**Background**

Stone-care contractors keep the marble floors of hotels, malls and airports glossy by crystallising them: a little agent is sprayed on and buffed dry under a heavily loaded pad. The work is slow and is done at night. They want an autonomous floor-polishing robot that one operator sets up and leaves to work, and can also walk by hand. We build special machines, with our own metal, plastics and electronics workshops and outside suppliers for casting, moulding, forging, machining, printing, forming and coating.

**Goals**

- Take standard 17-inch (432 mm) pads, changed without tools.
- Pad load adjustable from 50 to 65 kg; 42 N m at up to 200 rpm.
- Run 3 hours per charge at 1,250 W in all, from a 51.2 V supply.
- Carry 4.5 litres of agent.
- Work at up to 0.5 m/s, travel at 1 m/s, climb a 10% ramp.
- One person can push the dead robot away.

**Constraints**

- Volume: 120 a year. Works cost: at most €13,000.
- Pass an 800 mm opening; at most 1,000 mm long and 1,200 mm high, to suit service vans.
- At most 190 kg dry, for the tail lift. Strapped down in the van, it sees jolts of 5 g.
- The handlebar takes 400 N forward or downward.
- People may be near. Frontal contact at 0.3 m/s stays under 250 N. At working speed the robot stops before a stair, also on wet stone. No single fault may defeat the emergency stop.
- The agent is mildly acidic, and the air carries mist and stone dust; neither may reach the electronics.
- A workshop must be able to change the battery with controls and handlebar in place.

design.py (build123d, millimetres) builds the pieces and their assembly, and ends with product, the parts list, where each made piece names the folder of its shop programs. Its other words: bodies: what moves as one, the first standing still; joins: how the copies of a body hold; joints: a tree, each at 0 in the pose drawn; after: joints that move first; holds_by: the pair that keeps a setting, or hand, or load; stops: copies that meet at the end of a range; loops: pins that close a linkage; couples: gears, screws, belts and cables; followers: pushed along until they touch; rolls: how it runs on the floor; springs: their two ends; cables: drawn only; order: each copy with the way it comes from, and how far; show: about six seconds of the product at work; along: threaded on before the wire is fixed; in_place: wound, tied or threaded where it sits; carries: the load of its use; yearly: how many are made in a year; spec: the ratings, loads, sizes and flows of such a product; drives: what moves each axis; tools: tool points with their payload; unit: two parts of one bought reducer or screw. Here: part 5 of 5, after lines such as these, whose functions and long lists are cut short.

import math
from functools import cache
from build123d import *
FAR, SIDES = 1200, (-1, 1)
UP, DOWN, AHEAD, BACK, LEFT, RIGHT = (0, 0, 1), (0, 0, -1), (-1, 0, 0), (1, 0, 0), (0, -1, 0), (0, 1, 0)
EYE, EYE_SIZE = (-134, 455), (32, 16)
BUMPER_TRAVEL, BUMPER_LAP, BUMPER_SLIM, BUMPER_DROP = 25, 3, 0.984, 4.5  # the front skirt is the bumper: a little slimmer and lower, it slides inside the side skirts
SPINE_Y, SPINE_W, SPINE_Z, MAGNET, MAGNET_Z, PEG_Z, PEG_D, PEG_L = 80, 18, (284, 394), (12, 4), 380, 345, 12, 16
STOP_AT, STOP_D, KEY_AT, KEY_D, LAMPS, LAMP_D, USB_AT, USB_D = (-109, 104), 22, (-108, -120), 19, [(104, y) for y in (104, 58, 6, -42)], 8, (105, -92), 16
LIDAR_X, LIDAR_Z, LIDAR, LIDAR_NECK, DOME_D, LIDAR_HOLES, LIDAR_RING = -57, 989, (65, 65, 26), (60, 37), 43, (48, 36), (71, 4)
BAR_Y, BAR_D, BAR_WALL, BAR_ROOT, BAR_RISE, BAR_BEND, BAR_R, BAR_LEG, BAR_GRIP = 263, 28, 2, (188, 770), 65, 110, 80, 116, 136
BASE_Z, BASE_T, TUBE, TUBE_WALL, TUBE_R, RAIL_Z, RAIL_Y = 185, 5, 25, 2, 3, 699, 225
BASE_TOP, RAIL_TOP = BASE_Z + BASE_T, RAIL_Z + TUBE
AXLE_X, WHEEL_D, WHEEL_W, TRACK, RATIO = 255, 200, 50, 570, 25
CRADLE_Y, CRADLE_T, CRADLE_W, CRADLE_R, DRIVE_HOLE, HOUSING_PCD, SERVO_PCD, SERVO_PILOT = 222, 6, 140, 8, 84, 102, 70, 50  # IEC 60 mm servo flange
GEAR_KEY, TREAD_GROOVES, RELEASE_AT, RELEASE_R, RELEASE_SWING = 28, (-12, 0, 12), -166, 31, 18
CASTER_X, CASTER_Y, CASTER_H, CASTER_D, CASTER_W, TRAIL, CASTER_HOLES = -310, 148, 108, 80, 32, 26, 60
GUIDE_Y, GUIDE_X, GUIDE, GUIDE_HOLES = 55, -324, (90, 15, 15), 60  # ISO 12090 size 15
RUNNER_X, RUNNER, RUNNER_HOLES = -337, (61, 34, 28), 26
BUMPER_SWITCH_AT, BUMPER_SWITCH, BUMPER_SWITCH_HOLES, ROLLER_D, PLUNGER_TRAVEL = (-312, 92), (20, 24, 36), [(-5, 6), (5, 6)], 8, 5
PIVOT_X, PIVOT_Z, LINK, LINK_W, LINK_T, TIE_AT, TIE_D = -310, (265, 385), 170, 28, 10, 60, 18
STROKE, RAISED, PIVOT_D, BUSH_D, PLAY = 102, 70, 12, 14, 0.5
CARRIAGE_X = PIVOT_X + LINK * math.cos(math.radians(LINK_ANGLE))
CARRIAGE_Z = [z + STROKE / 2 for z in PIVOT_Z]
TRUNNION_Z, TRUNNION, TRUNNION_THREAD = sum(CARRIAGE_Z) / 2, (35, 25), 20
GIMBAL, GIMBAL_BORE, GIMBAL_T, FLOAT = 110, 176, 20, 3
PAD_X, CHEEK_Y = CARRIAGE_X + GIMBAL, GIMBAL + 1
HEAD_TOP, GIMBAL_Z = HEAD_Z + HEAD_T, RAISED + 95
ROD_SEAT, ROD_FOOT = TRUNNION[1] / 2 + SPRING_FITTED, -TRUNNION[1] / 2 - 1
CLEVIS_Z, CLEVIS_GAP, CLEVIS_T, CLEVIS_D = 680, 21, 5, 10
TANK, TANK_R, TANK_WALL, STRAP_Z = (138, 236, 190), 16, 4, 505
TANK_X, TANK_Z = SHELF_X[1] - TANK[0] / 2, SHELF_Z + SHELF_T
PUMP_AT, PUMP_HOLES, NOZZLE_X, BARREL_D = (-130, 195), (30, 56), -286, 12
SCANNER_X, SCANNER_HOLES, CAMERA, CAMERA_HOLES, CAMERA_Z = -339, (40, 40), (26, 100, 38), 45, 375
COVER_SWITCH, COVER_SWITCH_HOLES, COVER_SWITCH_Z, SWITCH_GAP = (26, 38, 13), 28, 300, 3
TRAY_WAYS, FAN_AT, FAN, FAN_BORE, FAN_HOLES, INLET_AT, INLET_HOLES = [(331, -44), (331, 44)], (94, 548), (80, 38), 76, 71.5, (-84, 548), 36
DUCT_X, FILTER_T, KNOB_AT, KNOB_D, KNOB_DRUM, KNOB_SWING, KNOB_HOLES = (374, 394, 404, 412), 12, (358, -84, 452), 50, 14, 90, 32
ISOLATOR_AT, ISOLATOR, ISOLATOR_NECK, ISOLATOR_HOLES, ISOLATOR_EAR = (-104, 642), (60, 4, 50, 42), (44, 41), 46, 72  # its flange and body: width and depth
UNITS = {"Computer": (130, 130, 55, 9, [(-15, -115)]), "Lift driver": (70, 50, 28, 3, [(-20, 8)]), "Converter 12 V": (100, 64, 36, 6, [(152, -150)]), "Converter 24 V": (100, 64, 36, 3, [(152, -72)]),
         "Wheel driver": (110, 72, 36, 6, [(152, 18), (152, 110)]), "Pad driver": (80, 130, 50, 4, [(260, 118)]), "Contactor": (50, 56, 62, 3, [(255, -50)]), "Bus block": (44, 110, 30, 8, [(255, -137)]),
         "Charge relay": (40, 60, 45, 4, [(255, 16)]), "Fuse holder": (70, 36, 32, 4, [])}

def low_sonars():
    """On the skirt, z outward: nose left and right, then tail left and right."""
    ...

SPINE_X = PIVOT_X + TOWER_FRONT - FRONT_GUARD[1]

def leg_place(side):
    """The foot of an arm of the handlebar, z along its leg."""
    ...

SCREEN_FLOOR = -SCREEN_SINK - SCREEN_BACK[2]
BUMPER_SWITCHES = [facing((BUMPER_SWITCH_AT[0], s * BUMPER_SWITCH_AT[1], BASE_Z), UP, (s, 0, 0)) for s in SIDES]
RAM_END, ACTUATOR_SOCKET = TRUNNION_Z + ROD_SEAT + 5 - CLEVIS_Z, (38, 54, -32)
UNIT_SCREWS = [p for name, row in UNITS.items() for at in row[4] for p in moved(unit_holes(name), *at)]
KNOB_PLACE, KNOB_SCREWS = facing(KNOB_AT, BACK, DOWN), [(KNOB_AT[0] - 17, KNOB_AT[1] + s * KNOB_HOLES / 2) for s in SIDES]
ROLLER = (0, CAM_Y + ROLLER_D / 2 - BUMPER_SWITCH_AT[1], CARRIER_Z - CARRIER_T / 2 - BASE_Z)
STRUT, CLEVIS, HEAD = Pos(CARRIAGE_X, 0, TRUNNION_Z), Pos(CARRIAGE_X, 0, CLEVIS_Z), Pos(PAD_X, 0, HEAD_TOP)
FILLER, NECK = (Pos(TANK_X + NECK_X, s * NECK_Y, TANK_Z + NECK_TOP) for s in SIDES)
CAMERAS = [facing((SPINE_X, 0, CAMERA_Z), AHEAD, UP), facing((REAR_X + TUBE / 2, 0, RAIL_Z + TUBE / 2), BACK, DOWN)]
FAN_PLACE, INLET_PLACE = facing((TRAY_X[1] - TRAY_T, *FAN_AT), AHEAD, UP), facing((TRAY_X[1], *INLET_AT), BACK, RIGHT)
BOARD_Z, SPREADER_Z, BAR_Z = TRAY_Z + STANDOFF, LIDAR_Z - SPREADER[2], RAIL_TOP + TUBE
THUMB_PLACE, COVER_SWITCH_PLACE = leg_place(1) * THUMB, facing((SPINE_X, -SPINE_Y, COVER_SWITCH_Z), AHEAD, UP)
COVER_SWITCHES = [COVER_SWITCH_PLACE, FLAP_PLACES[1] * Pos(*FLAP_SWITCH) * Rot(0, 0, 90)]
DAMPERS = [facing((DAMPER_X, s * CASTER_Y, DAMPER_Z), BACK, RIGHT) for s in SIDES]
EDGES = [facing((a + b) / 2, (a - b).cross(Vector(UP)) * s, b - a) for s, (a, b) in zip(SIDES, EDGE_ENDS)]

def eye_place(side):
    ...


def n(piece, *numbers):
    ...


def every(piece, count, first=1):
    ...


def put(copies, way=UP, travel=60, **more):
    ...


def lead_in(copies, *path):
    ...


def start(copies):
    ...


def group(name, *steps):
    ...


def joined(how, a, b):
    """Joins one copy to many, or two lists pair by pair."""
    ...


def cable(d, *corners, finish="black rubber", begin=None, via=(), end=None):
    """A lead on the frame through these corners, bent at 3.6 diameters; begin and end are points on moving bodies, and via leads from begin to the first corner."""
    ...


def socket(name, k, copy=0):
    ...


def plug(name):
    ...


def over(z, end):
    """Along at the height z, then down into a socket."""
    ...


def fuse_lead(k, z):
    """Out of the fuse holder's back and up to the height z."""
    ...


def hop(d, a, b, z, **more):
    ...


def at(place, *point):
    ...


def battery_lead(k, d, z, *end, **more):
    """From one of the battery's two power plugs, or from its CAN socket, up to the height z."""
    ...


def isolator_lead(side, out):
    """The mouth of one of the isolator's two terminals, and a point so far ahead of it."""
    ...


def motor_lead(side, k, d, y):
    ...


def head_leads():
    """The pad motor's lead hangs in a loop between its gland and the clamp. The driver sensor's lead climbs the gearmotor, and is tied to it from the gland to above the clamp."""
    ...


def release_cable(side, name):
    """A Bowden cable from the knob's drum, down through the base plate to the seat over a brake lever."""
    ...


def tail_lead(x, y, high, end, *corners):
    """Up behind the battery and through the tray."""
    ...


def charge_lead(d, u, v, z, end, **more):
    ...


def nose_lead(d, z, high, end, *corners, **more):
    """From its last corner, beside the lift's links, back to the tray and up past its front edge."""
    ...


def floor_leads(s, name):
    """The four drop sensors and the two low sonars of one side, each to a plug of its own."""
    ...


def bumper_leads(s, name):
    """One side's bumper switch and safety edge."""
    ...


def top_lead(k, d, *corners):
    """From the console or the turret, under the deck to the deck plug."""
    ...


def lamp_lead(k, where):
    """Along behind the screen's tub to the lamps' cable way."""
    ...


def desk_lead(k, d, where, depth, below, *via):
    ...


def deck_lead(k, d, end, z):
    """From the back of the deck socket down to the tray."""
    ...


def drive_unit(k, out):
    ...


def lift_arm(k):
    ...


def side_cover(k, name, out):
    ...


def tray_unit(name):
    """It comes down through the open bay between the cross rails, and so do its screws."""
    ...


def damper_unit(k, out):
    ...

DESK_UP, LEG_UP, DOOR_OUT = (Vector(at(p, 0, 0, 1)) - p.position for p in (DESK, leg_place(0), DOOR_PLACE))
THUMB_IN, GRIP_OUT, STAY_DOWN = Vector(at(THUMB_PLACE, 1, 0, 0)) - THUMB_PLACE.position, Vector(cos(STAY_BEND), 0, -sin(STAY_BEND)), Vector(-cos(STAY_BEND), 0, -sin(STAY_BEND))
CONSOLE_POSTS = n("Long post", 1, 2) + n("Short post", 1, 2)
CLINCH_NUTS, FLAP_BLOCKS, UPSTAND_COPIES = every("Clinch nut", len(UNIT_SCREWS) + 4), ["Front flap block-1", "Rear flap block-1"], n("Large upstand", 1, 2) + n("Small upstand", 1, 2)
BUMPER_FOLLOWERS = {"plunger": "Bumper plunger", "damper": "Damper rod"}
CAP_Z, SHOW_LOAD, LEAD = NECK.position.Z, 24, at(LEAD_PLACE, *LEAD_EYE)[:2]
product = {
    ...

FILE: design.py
    "bodies": {
        "frame": ["Base plate-1"],
        **{f"{side} wheel": [f"{p}-{k}" for p in ("Wheel shaft", "Reducer output", "Wheel key", "Wheel", "Tyre", "End washer", "End screw")] + every("Bearing inner ring", 2, 2 * k - 1) for k, side in ((1, "left"), (2, "right"))},
        **{f"{side} rotor": [f"Wheel motor rotor-{k}", f"Reducer input-{k}", f"Hub screw-{k}"] for k, side in ((1, "left"), (2, "right"))},
        **{f"{side} caster": [f"Caster fork-{k}"] for k, side in ((1, "left"), (2, "right"))},
        **{f"{side} caster wheel": [f"Caster wheel-{k}"] for k, side in ((1, "left"), (2, "right"))},
        "lower arm": [*n("Link", 1, 2), "Link tie-1", *every("Link bush", 4)],
        "upper arm": [*n("Link", 3, 4), "Link tie-2", *every("Link bush", 4, 5)],
        "carriage": [*n("Cheek", 1, 2), "Yoke-1", *every("Cheek bush", 4), *n("Link screw", 3, 4, 7, 8), *n("Link shim", 3, 4, 7, 8), *n("Link nut", 3, 4, 7, 8)],
        "actuator": ["Actuator-1"],
        "ram": ["Actuator ram-1", "Spring rod-1", "Rod washer-1", "Rod nut-1", "Load spring-1"],
        "trunnion": ["Trunnion-1", *n("Rod bush", 1, 2), *n("Cheek screw", 3, 4), *n("Cheek shim", 3, 4)],
        "gimbal": ["Gimbal ring-1", *n("Cheek screw", 1, 2), *n("Cheek shim", 1, 2), *n("Lug screw", 1, 2), *n("Lug shim", 1, 2)],
        "head": ["Head plate-1", "Head rim-1", *n("Head lug", 1, 2), *n("Lug bush", 1, 2), *every("Buffer", 4), "Splash ring-1", "Splash band-1", *n("Ballast", 1, 2), *every("Ballast screw", 4),
                 "Pad motor-1", *every("Gearbox screw", 4), "Driver sensor-1", "Sensor nut-1"],
        "pad": ["Pad spindle-1", "Pad hub-1", "Clutch plate-1", *every("Disc screw", 4), "End washer-3", "Spindle screw-1", "Pad disc-1", *every("Drive lug", 3), "Hook facing-1", "Pad-1", "Pad centre-1", *n("Centre screw", 1, 2)],
        "bumper": ["Bumper carrier-1", *n("Guide runner", 1, 2), *every("Runner screw", 8), *n("Sensor arm", 1, 2), *n("Flank edge", 1, 2), *every("Drop sensor", 4), *every("Barrel nut", 4, 2),
                   "Front skirt-1", "Bumper shoe-1", *every("Shoe screw", 4), *n("Low sonar", 1, 2)],
        **{f"{side} {body}": [f"{piece}-{k}"] for body, piece in BUMPER_FOLLOWERS.items() for k, side in ((1, "left"), (2, "right"))},
        **{f"{side} brake lever": [f"Brake lever-{k}"] for k, side in ((1, "left"), (2, "right"))},
        "release knob": ["Release knob-1"],
    },
    # The screws of wheels, casters, lift and head, and the spring rod in the ram, go in with medium thread locker
    "joins": [
        # MIG fillet welds on frame, arms, carriage and handlebar; TIG on the stainless head
        *joined("weld", "Base plate-1", ["Drive cradle-1", *n("Caster bracket", 1, 2), *n("Tower", 1, 2), *every("Post", 6), *every("Sleeper", 4), *n("Tab", 20, 21), *n("Flap bracket", 1, 2)]),
        *joined("weld", "Battery pan-1", every("Sleeper", 4)), *joined("weld", "Bumper carrier-1", n("Sensor arm", 1, 2)), ["Side rail-1", "Socket bracket-1", "weld"],
        *joined("weld", "Tank shelf-1", n("Tower", 1, 2)), *joined("weld", "Cross guard-1", ["Base plate-1", *n("Tower", 1, 2)]),
        *joined("weld", n("Side rail", 1, 2), n("Post", 3, 5, 4, 6)),
        *joined("weld", "End rail-1", [*n("Post", 1, 2), *n("Side rail", 1, 2)]), *joined("weld", "End rail-2", n("Side rail", 1, 2)), *joined("weld", "End rail-3", n("Post", 5, 6)),
        *joined("weld", "Side rail-1", [*every("Cross rail", 4), *n("Tab", 1, 2, 17)]), *joined("weld", "Side rail-2", [*every("Cross rail", 4), *n("Tab", 3, 4, 18)]),
        *joined("weld", "Cross rail-1", n("Clevis lug", 1, 2)), ["Post-4", "Tab-19", "weld"],
        *joined("weld", n("Post", 1, 3, 2, 4), every("Tab", 4, 5)), *joined("weld", n("End rail", 2, 3), every("Tab", 4, 9)), *joined("weld", every("Post", 4, 3), every("Tab", 4, 13)),
        *joined("weld", n("Link tie", 1, 2), every("Link", 4)), *joined("weld", "Yoke-1", n("Cheek", 1, 2)), *joined("weld", "Head plate-1", ["Head rim-1", *n("Head lug", 1, 2)]),
        *joined("weld", "Crossbar-1", n("Bar arm", 1, 2)), *joined("weld", n("Bar arm", 1, 2), n("Stay", 1, 2)),
        *joined("weld", ["Left foot-1", "Right foot-1"], ["Bar arm-1", "Stay-1", "Bar arm-2", "Stay-2"]),
        *joined("press", n("Wheel shaft", 1, 2), every("Bearing inner ring", 4)), *joined("press", n("Bearing housing", 1, 2), n("Shaft seal", 1, 2)),
        *joined("clamp", n("Reducer input", 1, 2), n("Wheel motor rotor", 1, 2)),
        *joined("press", n("Link", 1, 2, 1, 2, 3, 4, 3, 4), every("Link bush", 8)), *joined("press", n("Cheek", 1, 2, 1, 2), every("Cheek bush", 4)),
        *joined("press", n("Head lug", 1, 2), n("Lug bush", 1, 2)), *joined("press", "Trunnion-1", n("Rod bush", 1, 2)),
        *joined("glue", "Head plate-1", every("Buffer", 4)), ["Head rim-1", "Splash ring-1", "clamp"], ["Splash band-1", "Splash ring-1", "clamp"],  # the band squeezes the rubber by a quarter
        *joined("rests", every("Drive lug", 3), "Clutch plate-1"), ["Pad disc-1", "Hook facing-1", "glue"], ["Battery strap-1", "Battery cushion-1", "glue"],
        ["Hook facing-1", "Pad-1", "glue"],  # the hooks grip the pad's fibres, and it peels off by hand
        ["Tank strap-1", "Tank-1", "tie"], ["Tank strap-1", "Tank shelf-1", "tie"],  # drawn tight by its cam buckle
        *joined("press", "Tank-1", ["Tank cap-1", "Filler cap-1"]), *joined("snap", every("Cable bushing", 4), "Base plate-1"), *joined("snap", n("Tray bushing", 1, 2), "Tray-1"),
        *joined("press", "Tray-1", every("Standoff", 4) + CLINCH_NUTS), *joined("crimp", n("Cross rail", 3, 4), every("Rivet nut", 4)), *joined("crimp", "End rail-1", n("Rivet nut", 5, 6)),  # self-clinching, and upset behind the wall
        # Cleats, pads, posts and clips are primed, and bonded with methacrylate in a jig of the frame
        *(join for piece in ("Skirt cleat", "Ledge pad", "Tail pad") for join in joined("glue", ["Left skirt-1", "Right skirt-1"], n(piece, 1, 2))), ["Front skirt-1", "Bumper shoe-1", "glue"],
        *joined("glue", "Left panel-1", ["Left waist block-1", *n("Lower cleat", 1, 2), "Left brace-1"]), *joined("glue", "Right panel-1", ["Right waist block-1", *n("Lower cleat", 3, 4), "Right brace-1"]),
        *joined("glue", "Rear panel-1", every("Cleat", 4) + every("Door boss", 4)), *joined("glue", "Front panel-1", n("Spine", 1, 2) + n("Brow block", 1, 2)),
        *joined("glue", [*n("Spine", 1, 2), *n("Brow block", 1, 2), "Spine-1"], every("Magnet", 5)), *joined("magnet", every("Magnet", 4), ["Front guard-1", "End rail-1"]),
        *joined("glue", "Pad flap-1", FLAP_BLOCKS), *joined("glue", ["Left waist block-1", "Right waist block-1", *FLAP_BLOCKS, FLAP_BLOCKS[1]], every("Magnet", 5, 6)),
        *joined("magnet", every("Magnet", 4, 6), n("Side rail", 1, 2) + n("Flap bracket", 1, 2)), *joined("glue", n("Sensor arm", 1, 2), n("Flank edge", 1, 2)),
        # The plinth is bonded all over, so that nothing creeps in under it
        *joined("glue", "Plinth-1", ["Top shell-1", "Console gasket-1"]), *joined("snap", UPSTAND_COPIES, "Top shell-1"),
        *joined("press", "Battery-1", n("Battery plug", 1, 2)),  # sprung contacts and a push-button lock
        *joined("glue", "Top shell-1", [*every("Deck post", 4), *n("Brow clip", 1, 2), "Left deck clip-1", "Right deck clip-1"]),
        # The knurled inserts are melted in
        *joined("press", "Air duct-1", every("Duct insert", 4)), *joined("press", ["Left brace-1", "Right brace-1"], every("Brace insert", 4)),
        *joined("press", every("Door boss", 4), every("Door insert", 4)), *joined("press", CONSOLE_POSTS, every("Console insert", 4)),
        *joined("press", ["Left panel-1", "Right panel-1"], n("Side sensor", 1, 2)), *joined("press", ["Front skirt-1", "Front skirt-1", "Left skirt-1", "Right skirt-1"], every("Low sonar", 4)),
        *joined("glue", "Turret-1", ["Lidar ring-1", *every("Turret boss", 4)]), *joined("glue", "Console-1", ["Screen tub-1", *CONSOLE_POSTS]), ["Screen tub-1", "Screen gasket-1", "glue"],
        ["Air duct-1", "Air filter-1", "press"],
        *joined("snap", [*every("Lamp", 4), "USB socket-1"], "Console-1"), ["Foot bushing-1", "Right foot-1", "snap"],
        *joined("press", n("Bar arm", 1, 2), n("Bar plug", 1, 2)), *joined("clamp", ["Thumb control-1", "Thumb clamp-1"], "Bar arm-2"), *joined("glue", n("Bar arm", 1, 2), ["Left collar-1", "Right collar-1"]),
    ],
    "joints": [
        *({"name": f"{side} {part}", "type": "hinge", "on": "frame", "moves": f"{side} {part}", "at": (AXLE_X, s * y, WHEEL_D / 2), "axis": LEFT}
          for s, side in zip(SIDES, ("left", "right")) for part, y in (("wheel", CRADLE_Y + 24), ("rotor", CRADLE_Y - 110))),
        *({"name": f"{side} caster", "type": "hinge", "on": "frame", "moves": f"{side} caster", "at": (CASTER_X, s * CASTER_Y, CASTER_H - 12), "axis": UP} for s, side in zip(SIDES, ("left", "right"))),
        *({"name": f"{side} caster wheel", "type": "hinge", "on": f"{side} caster", "moves": f"{side} caster wheel", "at": (CASTER_X + TRAIL, s * CASTER_Y, CASTER_D / 2), "axis": LEFT}
          for s, side in zip(SIDES, ("left", "right"))),
        {"name": "actuator eye", "type": "hinge", "on": "frame", "moves": "actuator", "at": (CARRIAGE_X, 0, CLEVIS_Z), "axis": RIGHT},
        {"name": "lift", "type": "slide", "on": "actuator", "moves": "ram", "at": (CARRIAGE_X, 0, CLEVIS_Z + RAM_END), "axis": DOWN, "range": (0, STROKE)},
        {"name": "load spring", "type": "slide", "on": "ram", "moves": "trunnion", "at": (CARRIAGE_X, 0, TRUNNION_Z), "axis": UP, "range": (0, STROKE - RAISED), "after": {"lift": STROKE}, "holds_by": "load"},
        {"name": "lower arm", "type": "hinge", "on": "frame", "moves": "lower arm", "at": (PIVOT_X, 0, PIVOT_Z[0]), "axis": RIGHT},
        {"name": "upper arm", "type": "hinge", "on": "frame", "moves": "upper arm", "at": (PIVOT_X, 0, PIVOT_Z[1]), "axis": RIGHT},
        {"name": "carriage", "type": "hinge", "on": "lower arm", "moves": "carriage", "at": (CARRIAGE_X, 0, CARRIAGE_Z[0]), "axis": RIGHT},
        {"name": "head pitch", "type": "hinge", "on": "carriage", "moves": "gimbal", "at": (PAD_X, 0, GIMBAL_Z), "axis": RIGHT, "range": (-FLOAT, FLOAT), "holds_by": "load"},
        {"name": "head roll", "type": "hinge", "on": "gimbal", "moves": "head", "at": (PAD_X, 0, GIMBAL_Z), "axis": BACK, "range": (-FLOAT, FLOAT), "holds_by": "load"},
        {"name": "pad", "type": "hinge", "on": "head", "moves": "pad", "at": (PAD_X, 0, HEAD_TOP), "axis": DOWN},
        # The springs of its two shock absorbers hold the bumper out
        {"name": "bumper", "type": "slide", "on": "frame", "moves": "bumper", "at": (RUNNER_X, 0, BASE_Z - GUIDE[2] / 2), "axis": BACK, "range": (0, BUMPER_TRAVEL), "holds_by": "load"},
        *({"name": f"{side} plunger", "type": "slide", "on": "frame", "moves": f"{side} plunger", "at": at(place, 0, 0, ROLLER[2]), "axis": (0, s, 0), "range": (0, PLUNGER_TRAVEL)}
          for place, s, side in zip(BUMPER_SWITCHES, SIDES, ("left", "right"))),

        *({"name": f"{side} damper", "type": "slide", "on": "frame", "moves": f"{side} damper", "at": at(place, 0, 0, 10), "axis": BACK, "range": (0, BUMPER_TRAVEL)} for place, side in zip(DAMPERS, ("left", "right"))),
        {"name": "brake release", "type": "hinge", "on": "frame", "moves": "release knob", "at": KNOB_AT, "axis": BACK, "range": (0, KNOB_SWING), "holds_by": ["Release housing-1", "Release knob-1"]},
        *({"name": f"{side} brake lever", "type": "hinge", "on": "frame", "moves": f"{side} brake lever", "at": (AXLE_X, s * (CRADLE_Y + RELEASE_AT), WHEEL_D / 2), "axis": LEFT, "range": (0, RELEASE_SWING)}
          for s, side in zip(SIDES, ("left", "right"))),
    ],
    "loops": [{"between": ["upper arm", "carriage"], "at": (CARRIAGE_X, 0, CARRIAGE_Z[1]), "axis": RIGHT}, {"between": ["trunnion", "carriage"], "at": (CARRIAGE_X, 0, TRUNNION_Z), "axis": RIGHT}],
    "stops": [{"joint": "load spring", "at": 0, "between": ["Rod washer-1", "Rod bush-1"]}, {"joint": "load spring", "at": STROKE - RAISED, "between": ["Spring rod-1", "Rod bush-2"]},
              {"joint": "head pitch", "at": FLOAT, "between": ["Cheek-1", "Buffer-1"]}, {"joint": "head pitch", "at": -FLOAT, "between": ["Cheek-1", "Buffer-3"]},
              {"joint": "head roll", "at": FLOAT, "between": ["Cheek-2", "Buffer-2"]}, {"joint": "head roll", "at": -FLOAT, "between": ["Cheek-1", "Buffer-1"]},
              {"joint": "bumper", "at": 0, "between": ["Bumper carrier-1", "Guide rail-1"]}, {"joint": "bumper", "at": BUMPER_TRAVEL, "between": ["Bumper carrier-1", "Damper stop-1"]}],
    "followers": [{"joint": f"{side} {body}", "between": [f"{piece}-{k}", "Bumper carrier-1"], "toward": -1} for body, piece in BUMPER_FOLLOWERS.items() for k, side in ((1, "left"), (2, "right"))],
    "springs": [{"copy": "Load spring-1", "from": ["trunnion", at(STRUT, 0, 0, TRUNNION[1] / 2)], "to": ["ram", at(STRUT, 0, 0, ROD_SEAT)]}],
    "couples": [*({"follows": f"{side} rotor", "drive": f"{side} wheel", "ratio": RATIO, "between": [f"Reducer input-{k}", f"Reducer output-{k}"], "unit": True} for k, side in ((1, "left"), (2, "right"))),
                *({"follows": f"{side} brake lever", "drive": "brake release", "ratio": RELEASE_SWING / KNOB_SWING, "cable": True} for side in ("left", "right"))],
    "rolls": {"along": AHEAD, "wheels": [["left wheel", "Tyre-1"], ["right wheel", "Tyre-2"], ["left caster wheel", "Caster wheel-1"], ["right caster wheel", "Caster wheel-2"]]},
    "drives": [*({"joint": f"{side} wheel", "by": [f"Wheel motor-{k}", f"Wheel motor rotor-{k}"], "rated": 30, "peak": 60, "speed": 720, "brake": True} for k, side in ((1, "left"), (2, "right"))),
               {"joint": "lift", "by": ["Actuator-1", "Actuator ram-1"], "rated": 2700, "peak": 2700, "speed": 14, "brake": True},  # it holds by its self-locking screw
               {"joint": "pad", "by": ["Pad motor-1", "Pad spindle-1"], "rated": 42, "peak": 85, "speed": 1200}],
    "tools": [{"on": "Pad-1", "at": (PAD_X, 0, RAISED), "payload_kg": 0.5}, {"on": "Tank-1", "at": (TANK_X, 0, TANK_Z + TANK[2] / 2), "payload_kg": 5.5}],  # what the pad soaks up, and the agent
    # 51.2 V, 60 A fuse: battery, plug, isolator, fuse, contactor, bus block; from there, each on a branch fuse, the wheel drivers (held to 21 A), the pad driver (held to 46 A) and the lift driver (7 A, held to 24 V by its duty).
    # 51.2 V, 10 A fuse, with its return to the bus block's minus bar: the two converters, which the key enables. 12 V, 8 A: computer, screen, both lidars; the cameras, speaker and USB socket hang on the computer.
    # 58 V, 30 A, 40 A fuse: charging socket, charge relay, fuse, battery, and back by the minus bar, on single cores of 6 mm2. Only the charger's pilot closes the relay, so the bare socket is dead.
    # 24 V, 5 A: motion board and fan, and two stop channels, each through one contact of the stop button, of the front panel's switch, of the flap's switch and of its own force-guided relay.
    #   The first feeds the contactor's coil, the two brakes and the pump, each switched on the board. The second is the drivers' torque-off line, in the bus and lift leads.
    #   At any stop the processor also switches the brakes off, and a suppressor diode across each lets it close within 35 ms.
    #   The relays' coils hang on the break contacts of both bumper switches and both safety edges. Each relay also drops, without the processor, when a drop sensor sees no floor
    #   or loses its lead, and when the processor's beat fails for 45 ms. The board compares the channels and the mirror contacts of contactor and relays before each start.
    # 5 V, 1 A and 3.3 V, made on the board: processor, inertial sensor, CAN, gate driver, side, low, drop and driver sensors, each on a plug and input of its own, level switch, lamps and
    #   the actuator's potentiometer. The thumb control drives only while its hold-to-run contact is shut and its signal lies between 0.5 and 2.6 V; an open lead reads 0.
    #   The break contacts of charge relay and brake release each stop the wheels.
    # Each wheel motor has a power lead, and a lead for encoder and brake; the pad motor one lead for phases and Hall sensors; the actuator one for motor, limit switches and potentiometer.
    "cables": [
        battery_lead(0, 8, ISOLATOR_AT[1], *isolator_lead(-1, 70)[::-1], finish="red rubber"), cable(8, *isolator_lead(1, 32), *fuse_lead(0, ISOLATOR_AT[1])[::-1], finish="red rubber"),
        battery_lead(1, 8, 612, *over(612, socket("Bus block", 0))), battery_lead(2, 4, 626, *over(626, socket("Pad driver", 3))),
        cable(8, *fuse_lead(2, 612), *over(612, socket("Contactor", 0)), finish="red rubber"), hop(8, socket("Contactor", 2), socket("Bus block", 1), 594, finish="red rubber"),
        hop(12, socket("Bus block", 2), socket("Pad driver", 0), 646), hop(9, socket("Bus block", 3), socket("Wheel driver", 0), 576), hop(9, socket("Bus block", 4), socket("Wheel driver", 0, 1), 608),
        hop(6, socket("Bus block", 5), socket("Lift driver", 2), 566),
        cable(4, *fuse_lead(1, 582), *over(582, socket("Converter 12 V", 3)), finish="red rubber"), hop(4, socket("Bus block", 6), socket("Converter 12 V", 4), 554),
        charge_lead(6, -5, 3, 622, socket("Charge relay", 1), finish="red rubber"), cable(6, *fuse_lead(3, 590), *over(590, socket("Charge relay", 0)), finish="red rubber"),
        charge_lead(6, 5, 3, 596, socket("Bus block", 7)), charge_lead(3, 0, -5, 612, socket("Charge relay", 2)), hop(3, socket("Charge relay", 3), plug("tail"), 594),
        hop(5, socket("Converter 12 V", 2), socket("Converter 24 V", 2), 556), hop(3, socket("Converter 12 V", 1), socket("Converter 24 V", 1), 548),
        hop(5, socket("Converter 12 V", 0), socket("Computer", 0), 574), hop(4, socket("Converter 24 V", 0), plug("power"), 582), hop(4, plug("coil"), socket("Contactor", 1), 578),
        hop(3, plug("left brake"), socket("Wheel driver", 3), 560), hop(3, plug("right brake"), socket("Wheel driver", 3, 1), 564), hop(4, plug("host"), socket("Computer", 8), 570),
        hop(4, plug("bus"), socket("Wheel driver", 4), 552), hop(4, socket("Wheel driver", 5), socket("Wheel driver", 4, 1), 552), hop(4, socket("Wheel driver", 5, 1), socket("Pad driver", 2), 568),
        hop(4, plug("lift"), socket("Lift driver", 1), 548), hop(3, plug("fan"), at(FAN_PLACE, FAN[0] / 2, 0, 12), 606),
        *(motor_lead(s, k, d, y) for s in SIDES for k, d, y in ((0, 8, 47), (1, 6, 38))),
        *head_leads(),
        cable(6, (socket("Lift driver", 0)[0], 8, 580), socket("Lift driver", 0), begin=("actuator", at(CLEVIS, *ACTUATOR_SOCKET), BACK)),
        cable(4, (PUMP_AT[0] + 56, PUMP_AT[1], BASE_TOP + 34), (-50, PUMP_AT[1], BASE_TOP + 34), (-50, 212, 300), (-50, 212, 560), *over(560, plug("pump"))),
        nose_lead(5, 330, 590, socket("Computer", 1), *((SCANNER_X + x, y, BASE_TOP + z) for x, y, z in ((0, 34, 12), (0, 46, 12), (-8, 66, 18), (-8, 160, 18), (34, 157, 18)))),
        nose_lead(4, 410, 600, socket("Computer", 2), at(CAMERAS[0], 19, 40, 10), at(CAMERAS[0], 35, 40, 10), (SPINE_X - 10, -157, 410)),
        nose_lead(4, COVER_SWITCH_Z, 556, plug("cover"), *((SPINE_X - 7, -y, COVER_SWITCH_Z) for y in (SPINE_Y + COVER_SWITCH[1] / 2, 159))),
        cable(4, *(at(COVER_SWITCHES[1], 0, -COVER_SWITCH[1] / 2 - y, 6) for y in (0, 24)), (3, 270, 138), (3, 256, 170), (3, 256, 548), *over(548, plug("flap"))),
        *(lead for s, side in zip(SIDES, ("left", "right")) for lead in floor_leads(s, side) + bumper_leads(s, side)),
        *(cable(3, at(eye_place(s), 0, 0, -20), (EYE[0], s * 226, EYE[1]), (EYE[0], s * 226, 582), *over(582, plug(f"{side} sonar"))) for s, side in zip(SIDES, ("left", "right"))),
        cable(4, at(CAMERAS[1], 19, 40, 10), at(CAMERAS[1], 70, 40, 10), *over(RAIL_Z + TUBE / 2 - 70, socket("Computer", 3))),
        cable(3, at(NECK, 0, -10, 12), at(NECK, 0, -10, 28), (-220, -50, CAP_Z + 28), (-100, -50, CAP_Z + 28), *over(CAP_Z + 28, plug("level"))),
        *(release_cable(s, side) for s, side in zip(SIDES, ("left", "right"))), tail_lead(330, -53, 638, plug("tail"), at(KNOB_PLACE, 24, 6, -14), at(KNOB_PLACE, 40, 6, -14), at(KNOB_PLACE, 40, 31, -14)),
        # The top's ten leads end in the deck plug, and go on from its socket
        top_lead(0, 5, (LIDAR_X + LIDAR[0] / 2 + 8, 0, LIDAR_Z + 12), (8, 0, LIDAR_Z + 12), (8, 0, 962), (-40, 0, 938), (-40, 0, 830), (-20, 0, 800)), top_lead(3, 3, (LIDAR_X, 8, SPREADER_Z - 20)),
        desk_lead(1, 6, (0, 0), -SCREEN_FLOOR, 45), desk_lead(4, 4, USB_AT, 14, 60), desk_lead(2, 5, STOP_AT, 42, 58, (124, 10, 872)), desk_lead(5, 4, KEY_AT, 34, 56, (124, -10, 872)),
        *(lamp_lead(k, p) for k, p in enumerate(LAMPS[::-1])),
        *(deck_lead(k, d, socket("Computer", 4 + k), 606 + 7 * k) for k, d in enumerate((5, 3, 6, 4))),
        deck_lead(4, 4, socket("Converter 12 V", 5), 640), deck_lead(5, 5, plug("stop"), 656), deck_lead(6, 4, plug("lamps"), 648),
        cable(3, at(THUMB_PLACE, 15, 0, 0), at(THUMB_PLACE, -2, 0, 0), at(leg_place(1), 0, 0, BAR_LEG + 20), at(leg_place(1), 0, 0, -30), (176, 254, 680), (176, 254, 650), (176, 170, 650), *over(650, plug("thumb"))),
        # Dosing hose, 6 outside and 4 inside: tank to pump, pump to nozzle
        cable(6, at(NECK, 0, 8, 14), at(NECK, 0, 8, 42), (-240, 110, CAP_Z + 42), *over(CAP_Z + 42, (PUMP_AT[0] - 39, PUMP_AT[1] - 12, BASE_TOP + 78)), finish="white silicone"),
        cable(6, (PUMP_AT[0] - 39, PUMP_AT[1] + 12, BASE_TOP + 78), (PUMP_AT[0] - 39, PUMP_AT[1] + 12, 298), (-225, 164, 298), (-347, 164, 298), (-347, 44, 298), (-347, 44, 246), *over(246, (NOZZLE_X, 0, BASE_TOP + 22)),
              finish="white silicone"),
    ],
    # In service, without tools: the front panel gives the tank, which lifts out forward; the knob in the door frees the brakes, also to pull the robot clear after a bump or at a drop;
    # the isolator above it cuts the battery off. To change the pad, the head is raised and the flap pulled off, which stops all drives; the driver is twisted off by hand and drawn out
    # sideways, and goes back the same way, with a pad of up to 25. One that isn't home falls off the raised head, and the pad doesn't start until the driver sensor sees it.
    # With a key: the door gives the fuses and the filter, and each side skirt, on two screws, a wheel and the pump. With the front panel and the shoulder covers off, four level screws
    # and the deck plug free the top shell over the tray, whose units are screwed from above. For the battery the top shell and the handlebar stay on: front panel, left shoulder cover (2 screws),
    # left skirt (2) and left panel (2 from below, 2 from above) come off, its plugs are pulled, and with the strap's 2 screws out it slides out over the tyre.
    "order": [
        start("Base plate-1"), put(["Drive cradle-1", *n("Caster bracket", 1, 2), *n("Flap bracket", 1, 2)], DOWN),
        put([*n("Tower", 1, 2), *every("Post", 6), *every("Sleeper", 4), *n("Tab", 20, 21)]), put("Battery pan-1", LEFT, 600), put("Cross guard-1"), put("Tank shelf-1"), put("End rail-3", BACK),
        put(n("Side rail", 1, 2)), put(n("End rail", 1, 2)), put(every("Cross rail", 4)), put(n("Clevis lug", 1, 2), DOWN, 20),
        put(n("Tab", 1, 2, 5, 6, 13, 15), LEFT, 100), put(n("Tab", 3, 4, 7, 8, 14, 16), RIGHT, 100), put(every("Tab", 4, 9), BACK, 80), put(n("Tab", 17, 18)), put("Tab-19", AHEAD, 80),
        put("Socket bracket-1", RIGHT, 20), put(every("Cable bushing", 4) + every("Rivet nut", 4), UP, 20), put(n("Rivet nut", 5, 6), AHEAD, 20),
        *drive_unit(1, LEFT), *drive_unit(2, RIGHT),
        *(put([f"Caster plate-{k}", f"Caster fork-{k}", f"Caster wheel-{k}"], DOWN) for k in (1, 2)), put(every("Caster screw", 8), DOWN, 20),
        *(put([f"Guide rail-{k}", f"Guide runner-{k}"], DOWN) for k in (1, 2)), put(every("Rail screw", 4), UP, 20), *damper_unit(1, LEFT), *damper_unit(2, RIGHT),
        *(lead_in([f"Bumper switch-{k}", f"Bumper plunger-{k}"], (0, 0, -31), (0, -40 * s, 0), (0, 0, -160)) for k, s in enumerate(SIDES, 1)), put(every("Bumper switch screw", 4), UP, 20),
        put("Cover switch-2", RIGHT), put(n("Cover switch screw", 3, 4), RIGHT, 20),
        put("Camera-2", BACK), lead_in(n("Rear camera screw", 1, 2), (-160, 0, 0), (0, 0, 150)),
        *lift_arm(1), *lift_arm(2),
        group("strut", start("Spring rod-1"), put("Load spring-1", DOWN, 130),
              group("trunnion", start("Trunnion-1"), put("Rod bush-1", DOWN, 20), put("Rod bush-2", UP, 20)), put("@trunnion", DOWN),
              put("Rod washer-1", DOWN, 30), put("Rod nut-1", DOWN, 30), put(["Actuator-1", "Actuator ram-1"], UP, 30)),
        lead_in("@strut", (100, 0, 0), (0, 520, 0)), put("Clevis pin-1", LEFT, 45), put("Clevis clip-1", DOWN, 18),
        group("carriage", start("Yoke-1"), put("Cheek-1", LEFT, 20), put("Cheek-2", RIGHT, 20), put(n("Cheek bush", 1, 3), RIGHT, 20), put(n("Cheek bush", 2, 4), LEFT, 20)),
        group("pad driver", start("Pad hub-1"), put("Clutch plate-1", DOWN, 20), put(every("Disc screw", 4), DOWN, 25), put("Pad disc-1", DOWN, 20), put(every("Drive lug", 3), UP, 20),
              put("Hook facing-1", DOWN, 20), put("Pad centre-1", DOWN, 20), put(n("Centre screw", 1, 2), DOWN, 25)),
        group("head", start("Head plate-1"), put("Head rim-1", DOWN, 20), put(n("Head lug", 1, 2), UP, 20), put("Lug bush-1", BACK, 20), put("Lug bush-2", AHEAD, 20), put(every("Buffer", 4), UP, 20),
              put("Gimbal ring-1"), put(n("Lug shim", 1, 2), UP, 30), put("Lug screw-1", AHEAD, 40), put("Lug screw-2", BACK, 40), put(["Pad motor-1", "Pad spindle-1"], UP, 110), put(every("Gearbox screw", 4), DOWN, 30),
              put("Driver sensor-1"), put("Sensor nut-1", DOWN, 40),
              put("@carriage", UP, 320), put(n("Cheek shim", 1, 2), UP, 40), put("Cheek screw-1", LEFT, 40), put("Cheek screw-2", RIGHT, 40), put(n("Ballast", 1, 2)), put(every("Ballast screw", 4), DOWN, 30),
              put("@pad driver", DOWN), put("End washer-3", DOWN, 30), put("Spindle screw-1", DOWN, 30), put("Splash ring-1", DOWN), put("Splash band-1", DOWN), put("Pad-1", DOWN)),
        put("@head", DOWN, 480), put(n("Link shim", 3, 4, 7, 8) + n("Cheek shim", 3, 4), BACK, 50),
        put([*n("Link screw", 3, 7), "Cheek screw-3"], LEFT, 40), put([*n("Link screw", 4, 8), "Cheek screw-4"], RIGHT, 40),
        put(n("Link nut", 3, 7), RIGHT, 15), put(n("Link nut", 4, 8), LEFT, 15), put("Lead clamp-1", RIGHT), put("Clamp screw-1", RIGHT, 20),
        lead_in(n("Side guard", 1, 2), (0, 0, 5), (-340, 0, 0)), put(every("Guard screw", 4), UP, 15),
        put(["Nozzle-1"], UP, 70), put(every("Drop sensor", 4, 5), UP, 40), put(["Barrel nut-1", *every("Barrel nut", 4, 6)], DOWN, 65),
        put("Scanner-1", AHEAD, 90), put(every("Scanner screw", 4), DOWN, 20), put("Pump-1", RIGHT, 180), put(every("Pump screw", 4), UP, 15),
        group("carrier", start("Bumper carrier-1"), put(n("Sensor arm", 1, 2), BACK, 20), put(every("Drop sensor", 4), UP, 40), put(every("Barrel nut", 4, 2), DOWN, 30),
              *(put(f"Flank edge-{k}", Vector(at(p, 0, 0, 1)) - p.position, 20) for k, p in enumerate(EDGES, 1))),
        put("@carrier", DOWN, 200), put(every("Runner screw", 8), DOWN, 20),
        group("front guard", start("Front guard-1"), put(["Camera-1", "Cover switch-1"], AHEAD), put(n("Front camera screw", 1, 2), BACK, 20), put(n("Cover switch screw", 1, 2), AHEAD, 20)),
        put("@front guard", AHEAD, 120), put(every("Front guard screw", 4), AHEAD, 20),
        group("strap", start("Battery strap-1"), put("Battery cushion-1", DOWN, 280)), group("battery", start("Battery-1"), put("@strap", UP, 280)),
        put(n("Strap keeper", 1, 2), UP, 20), put("@battery", LEFT, 600), put(n("Strap screw", 1, 2), UP, 20), put(n("Battery plug", 1, 2), LEFT, 30),
        put(every("Tray mount", 4), UP, 20),
        group("duct", start("Air duct-1"), put(every("Duct insert", 4), AHEAD, 20), put("Air filter-1", BACK, 20)),
        group("tray", start("Tray-1"), put(every("Standoff", 4) + CLINCH_NUTS[:-4], DOWN, 20), put(CLINCH_NUTS[-4:], BACK, 20), put(n("Tray bushing", 1, 2), UP, 20), put("Charging socket-1", BACK, 30), put(n("Socket screw", 1, 2), AHEAD, 15),
              put("Fuse holder-1", AHEAD, 30), put(n("Holder screw", 1, 2), BACK, 20), put("@duct", BACK, 20), put("Fan-1", AHEAD), put(every("Fan screw", 4), AHEAD),
              put(["Release housing-1", "Release knob-1"], DOWN), put(n("Release screw", 1, 2), UP, 15),
              put("Isolator-1", AHEAD), put(every("Unit screw", 4, len(UNIT_SCREWS) + 1), AHEAD, 15), put("Motion board-1"), put(every("Board screw", 4), UP, 15)),
        lead_in("@tray", (0, 0, 8), (520, 0, 0)), put(every("Tray screw", 4), UP, 15), *(step for name in UNITS if UNITS[name][4] for step in tray_unit(name)),
        put("Deck socket-1", LEFT), put(n("Deck socket screw", 1, 2), LEFT, 20),
        group("front skirt", start("Front skirt-1"), put("Bumper shoe-1", BACK, 30), *(put(f"Low sonar-{k}", Vector(at(p, 0, 0, 1)) - p.position, 30) for k, p in enumerate(low_sonars()[:2], 1))),
        put("@front skirt", AHEAD, 220), put(every("Shoe screw", 4), AHEAD, 35),
        *side_cover(1, "Left", LEFT), *side_cover(2, "Right", RIGHT),
        group("flap", start("Pad flap-1"), put(FLAP_BLOCKS, LEFT, 30), put(every("Magnet", 3, 8), LEFT, 20)), put("@flap", RIGHT, 140),
        group("rear panel", start("Rear panel-1"), put(every("Cleat", 4), AHEAD, 20), put(every("Door boss", 4), DOOR_OUT, 20), put(every("Door insert", 4), DOOR_OUT, 20)),
        put("@rear panel", BACK, 90), put(every("Cleat screw", 4, 5), UP, 16),
        group("handlebar", start("Crossbar-1"), put("Bar arm-1", LEFT, 30), put("Bar arm-2", RIGHT, 30), put(n("Stay", 1, 2), STAY_DOWN, 20), put(["Left foot-1", "Right foot-1"], DOWN, 20),
              put(n("Bar plug", 1, 2), GRIP_OUT, 20), put("Foot bushing-1", -LEG_UP, 12), put("Thumb control-1", THUMB_IN, 25), put("Thumb clamp-1", THUMB_IN * -1, 25), put(n("Thumb screw", 1, 2), THUMB_IN * -1, 25)),
        put("@handlebar"), put(every("Foot screw", 4), UP, 30),
        group("console", start("Console-1"), put(["Screen tub-1", *CONSOLE_POSTS], DOWN, 90), put(every("Console insert", 4), DOWN, 20),
              put("Screen gasket-1", DESK_UP, 20), put("Screen-1", DESK_UP, 30), put(every("Screen screw", 4), -DESK_UP, 20),
              put("Stop collar-1", DESK_UP, 20), put(["Stop button-1", "Key switch-1", *every("Lamp", 4), "USB socket-1"], DESK_UP), put(["Stop nut-1", "Key nut-1"], DESK_UP * -1, 45)),
        group("lidar", start("Heat spreader-1"), put(["Lidar-1", "Lidar dome-1"]), put(every("Lidar screw", 4), DOWN, 15), put("Speaker-1", DOWN, 20), put(n("Speaker screw", 1, 2), DOWN, 15),
              put(every("Pillar", 4), DOWN, 20)),
        group("turret", start("Turret-1"), put(every("Turret boss", 4), DOWN, 20), put("@lidar", DOWN, 200), put(every("Spreader screw", 4), DOWN, 20), put("Lidar ring-1")),
        group("top", start("Top shell-1"), put([*every("Deck post", 4), *n("Brow clip", 1, 2), "Left deck clip-1", "Right deck clip-1"], DOWN, 30),
              put("Plinth-1"), put([*UPSTAND_COPIES, "Console gasket-1"], UP, 30), put("@console"), put("@turret", UP, 100), put(every("Console screw", 8), DOWN, 30)),
        put("@top", UP, 260), put(n("Deck washer", 1, 2), AHEAD, 90), put(n("Deck screw", 1, 2), AHEAD, 90),
        put("Clip screw-1", LEFT, 90), put("Clip screw-2", RIGHT, 90), put("Deck plug-1", LEFT, 90), put(n("Deck plug screw", 1, 2), LEFT, 90),
        lead_in("Left collar-1", LEG_UP * 40, (0, 25, 0), (0, 0, 100)), lead_in("Right collar-1", LEG_UP * 40, (0, -25, 0), (0, 0, 100)),
        lead_in("Left shoulder-1", LEG_UP * 50, (0, -160, 0)), lead_in("Right shoulder-1", LEG_UP * 50, (0, 160, 0)), put(n("Cover screw", 1, 2), LEFT, 20), put(n("Cover screw", 3, 4), RIGHT, 20),
        group("tank", start("Tank-1"), put(["Tank cap-1", "Filler cap-1"], UP, 220)), lead_in("@tank", (0, 0, 26), (-260, 0, 0)), {"put": ["Tank strap-1"], "in_place": "tied"},
        group("front panel", start("Front panel-1"), put(n("Spine", 1, 2) + n("Brow block", 1, 2), BACK, 20), put(every("Magnet", 5), BACK, 20)), put("@front panel", AHEAD, 200),
        put("Door-1", BACK, 40), put(every("Door screw", 4), DOOR_OUT, 20),
    ],
    "show": [{"move": {"lift": RAISED - 1, "load spring": 0}, "seconds": 1.1}, {"move": {"lift": RAISED - 1 + SHOW_LOAD, "load spring": SHOW_LOAD, "pad": 720}, "seconds": 0.7, "steady": True},
             {"move": {"pad": 2880, "roll": 600}, "seconds": 1.8, "steady": True}, {"move": {"pad": 5040, "roll": 0}, "seconds": 1.8, "steady": True},
             {"move": {"lift": RAISED - 1, "load spring": 0, "pad": 5400}, "seconds": 0.4}, {"move": {"lift": 0, "load spring": 0}, "seconds": 0.9}],
    "carries": [{"on": ["Tank-1"], "newtons": 55}, {"on": ["Crossbar-1"], "newtons": 400, "way": AHEAD}, {"on": ["Crossbar-1"], "newtons": 400}],
    # At its rated 42 N m the pad takes 1100 W, and all else 150: nine tenths of 4.4 kWh last 3.2 hours.
    "spec": {"grams": 160000, "size": [None, None, 1047], "volts": 51.2, "watts": 1250, "run_hours": 3, "loads": [{"joint": "pad", "newton_metres": 42}]},
}
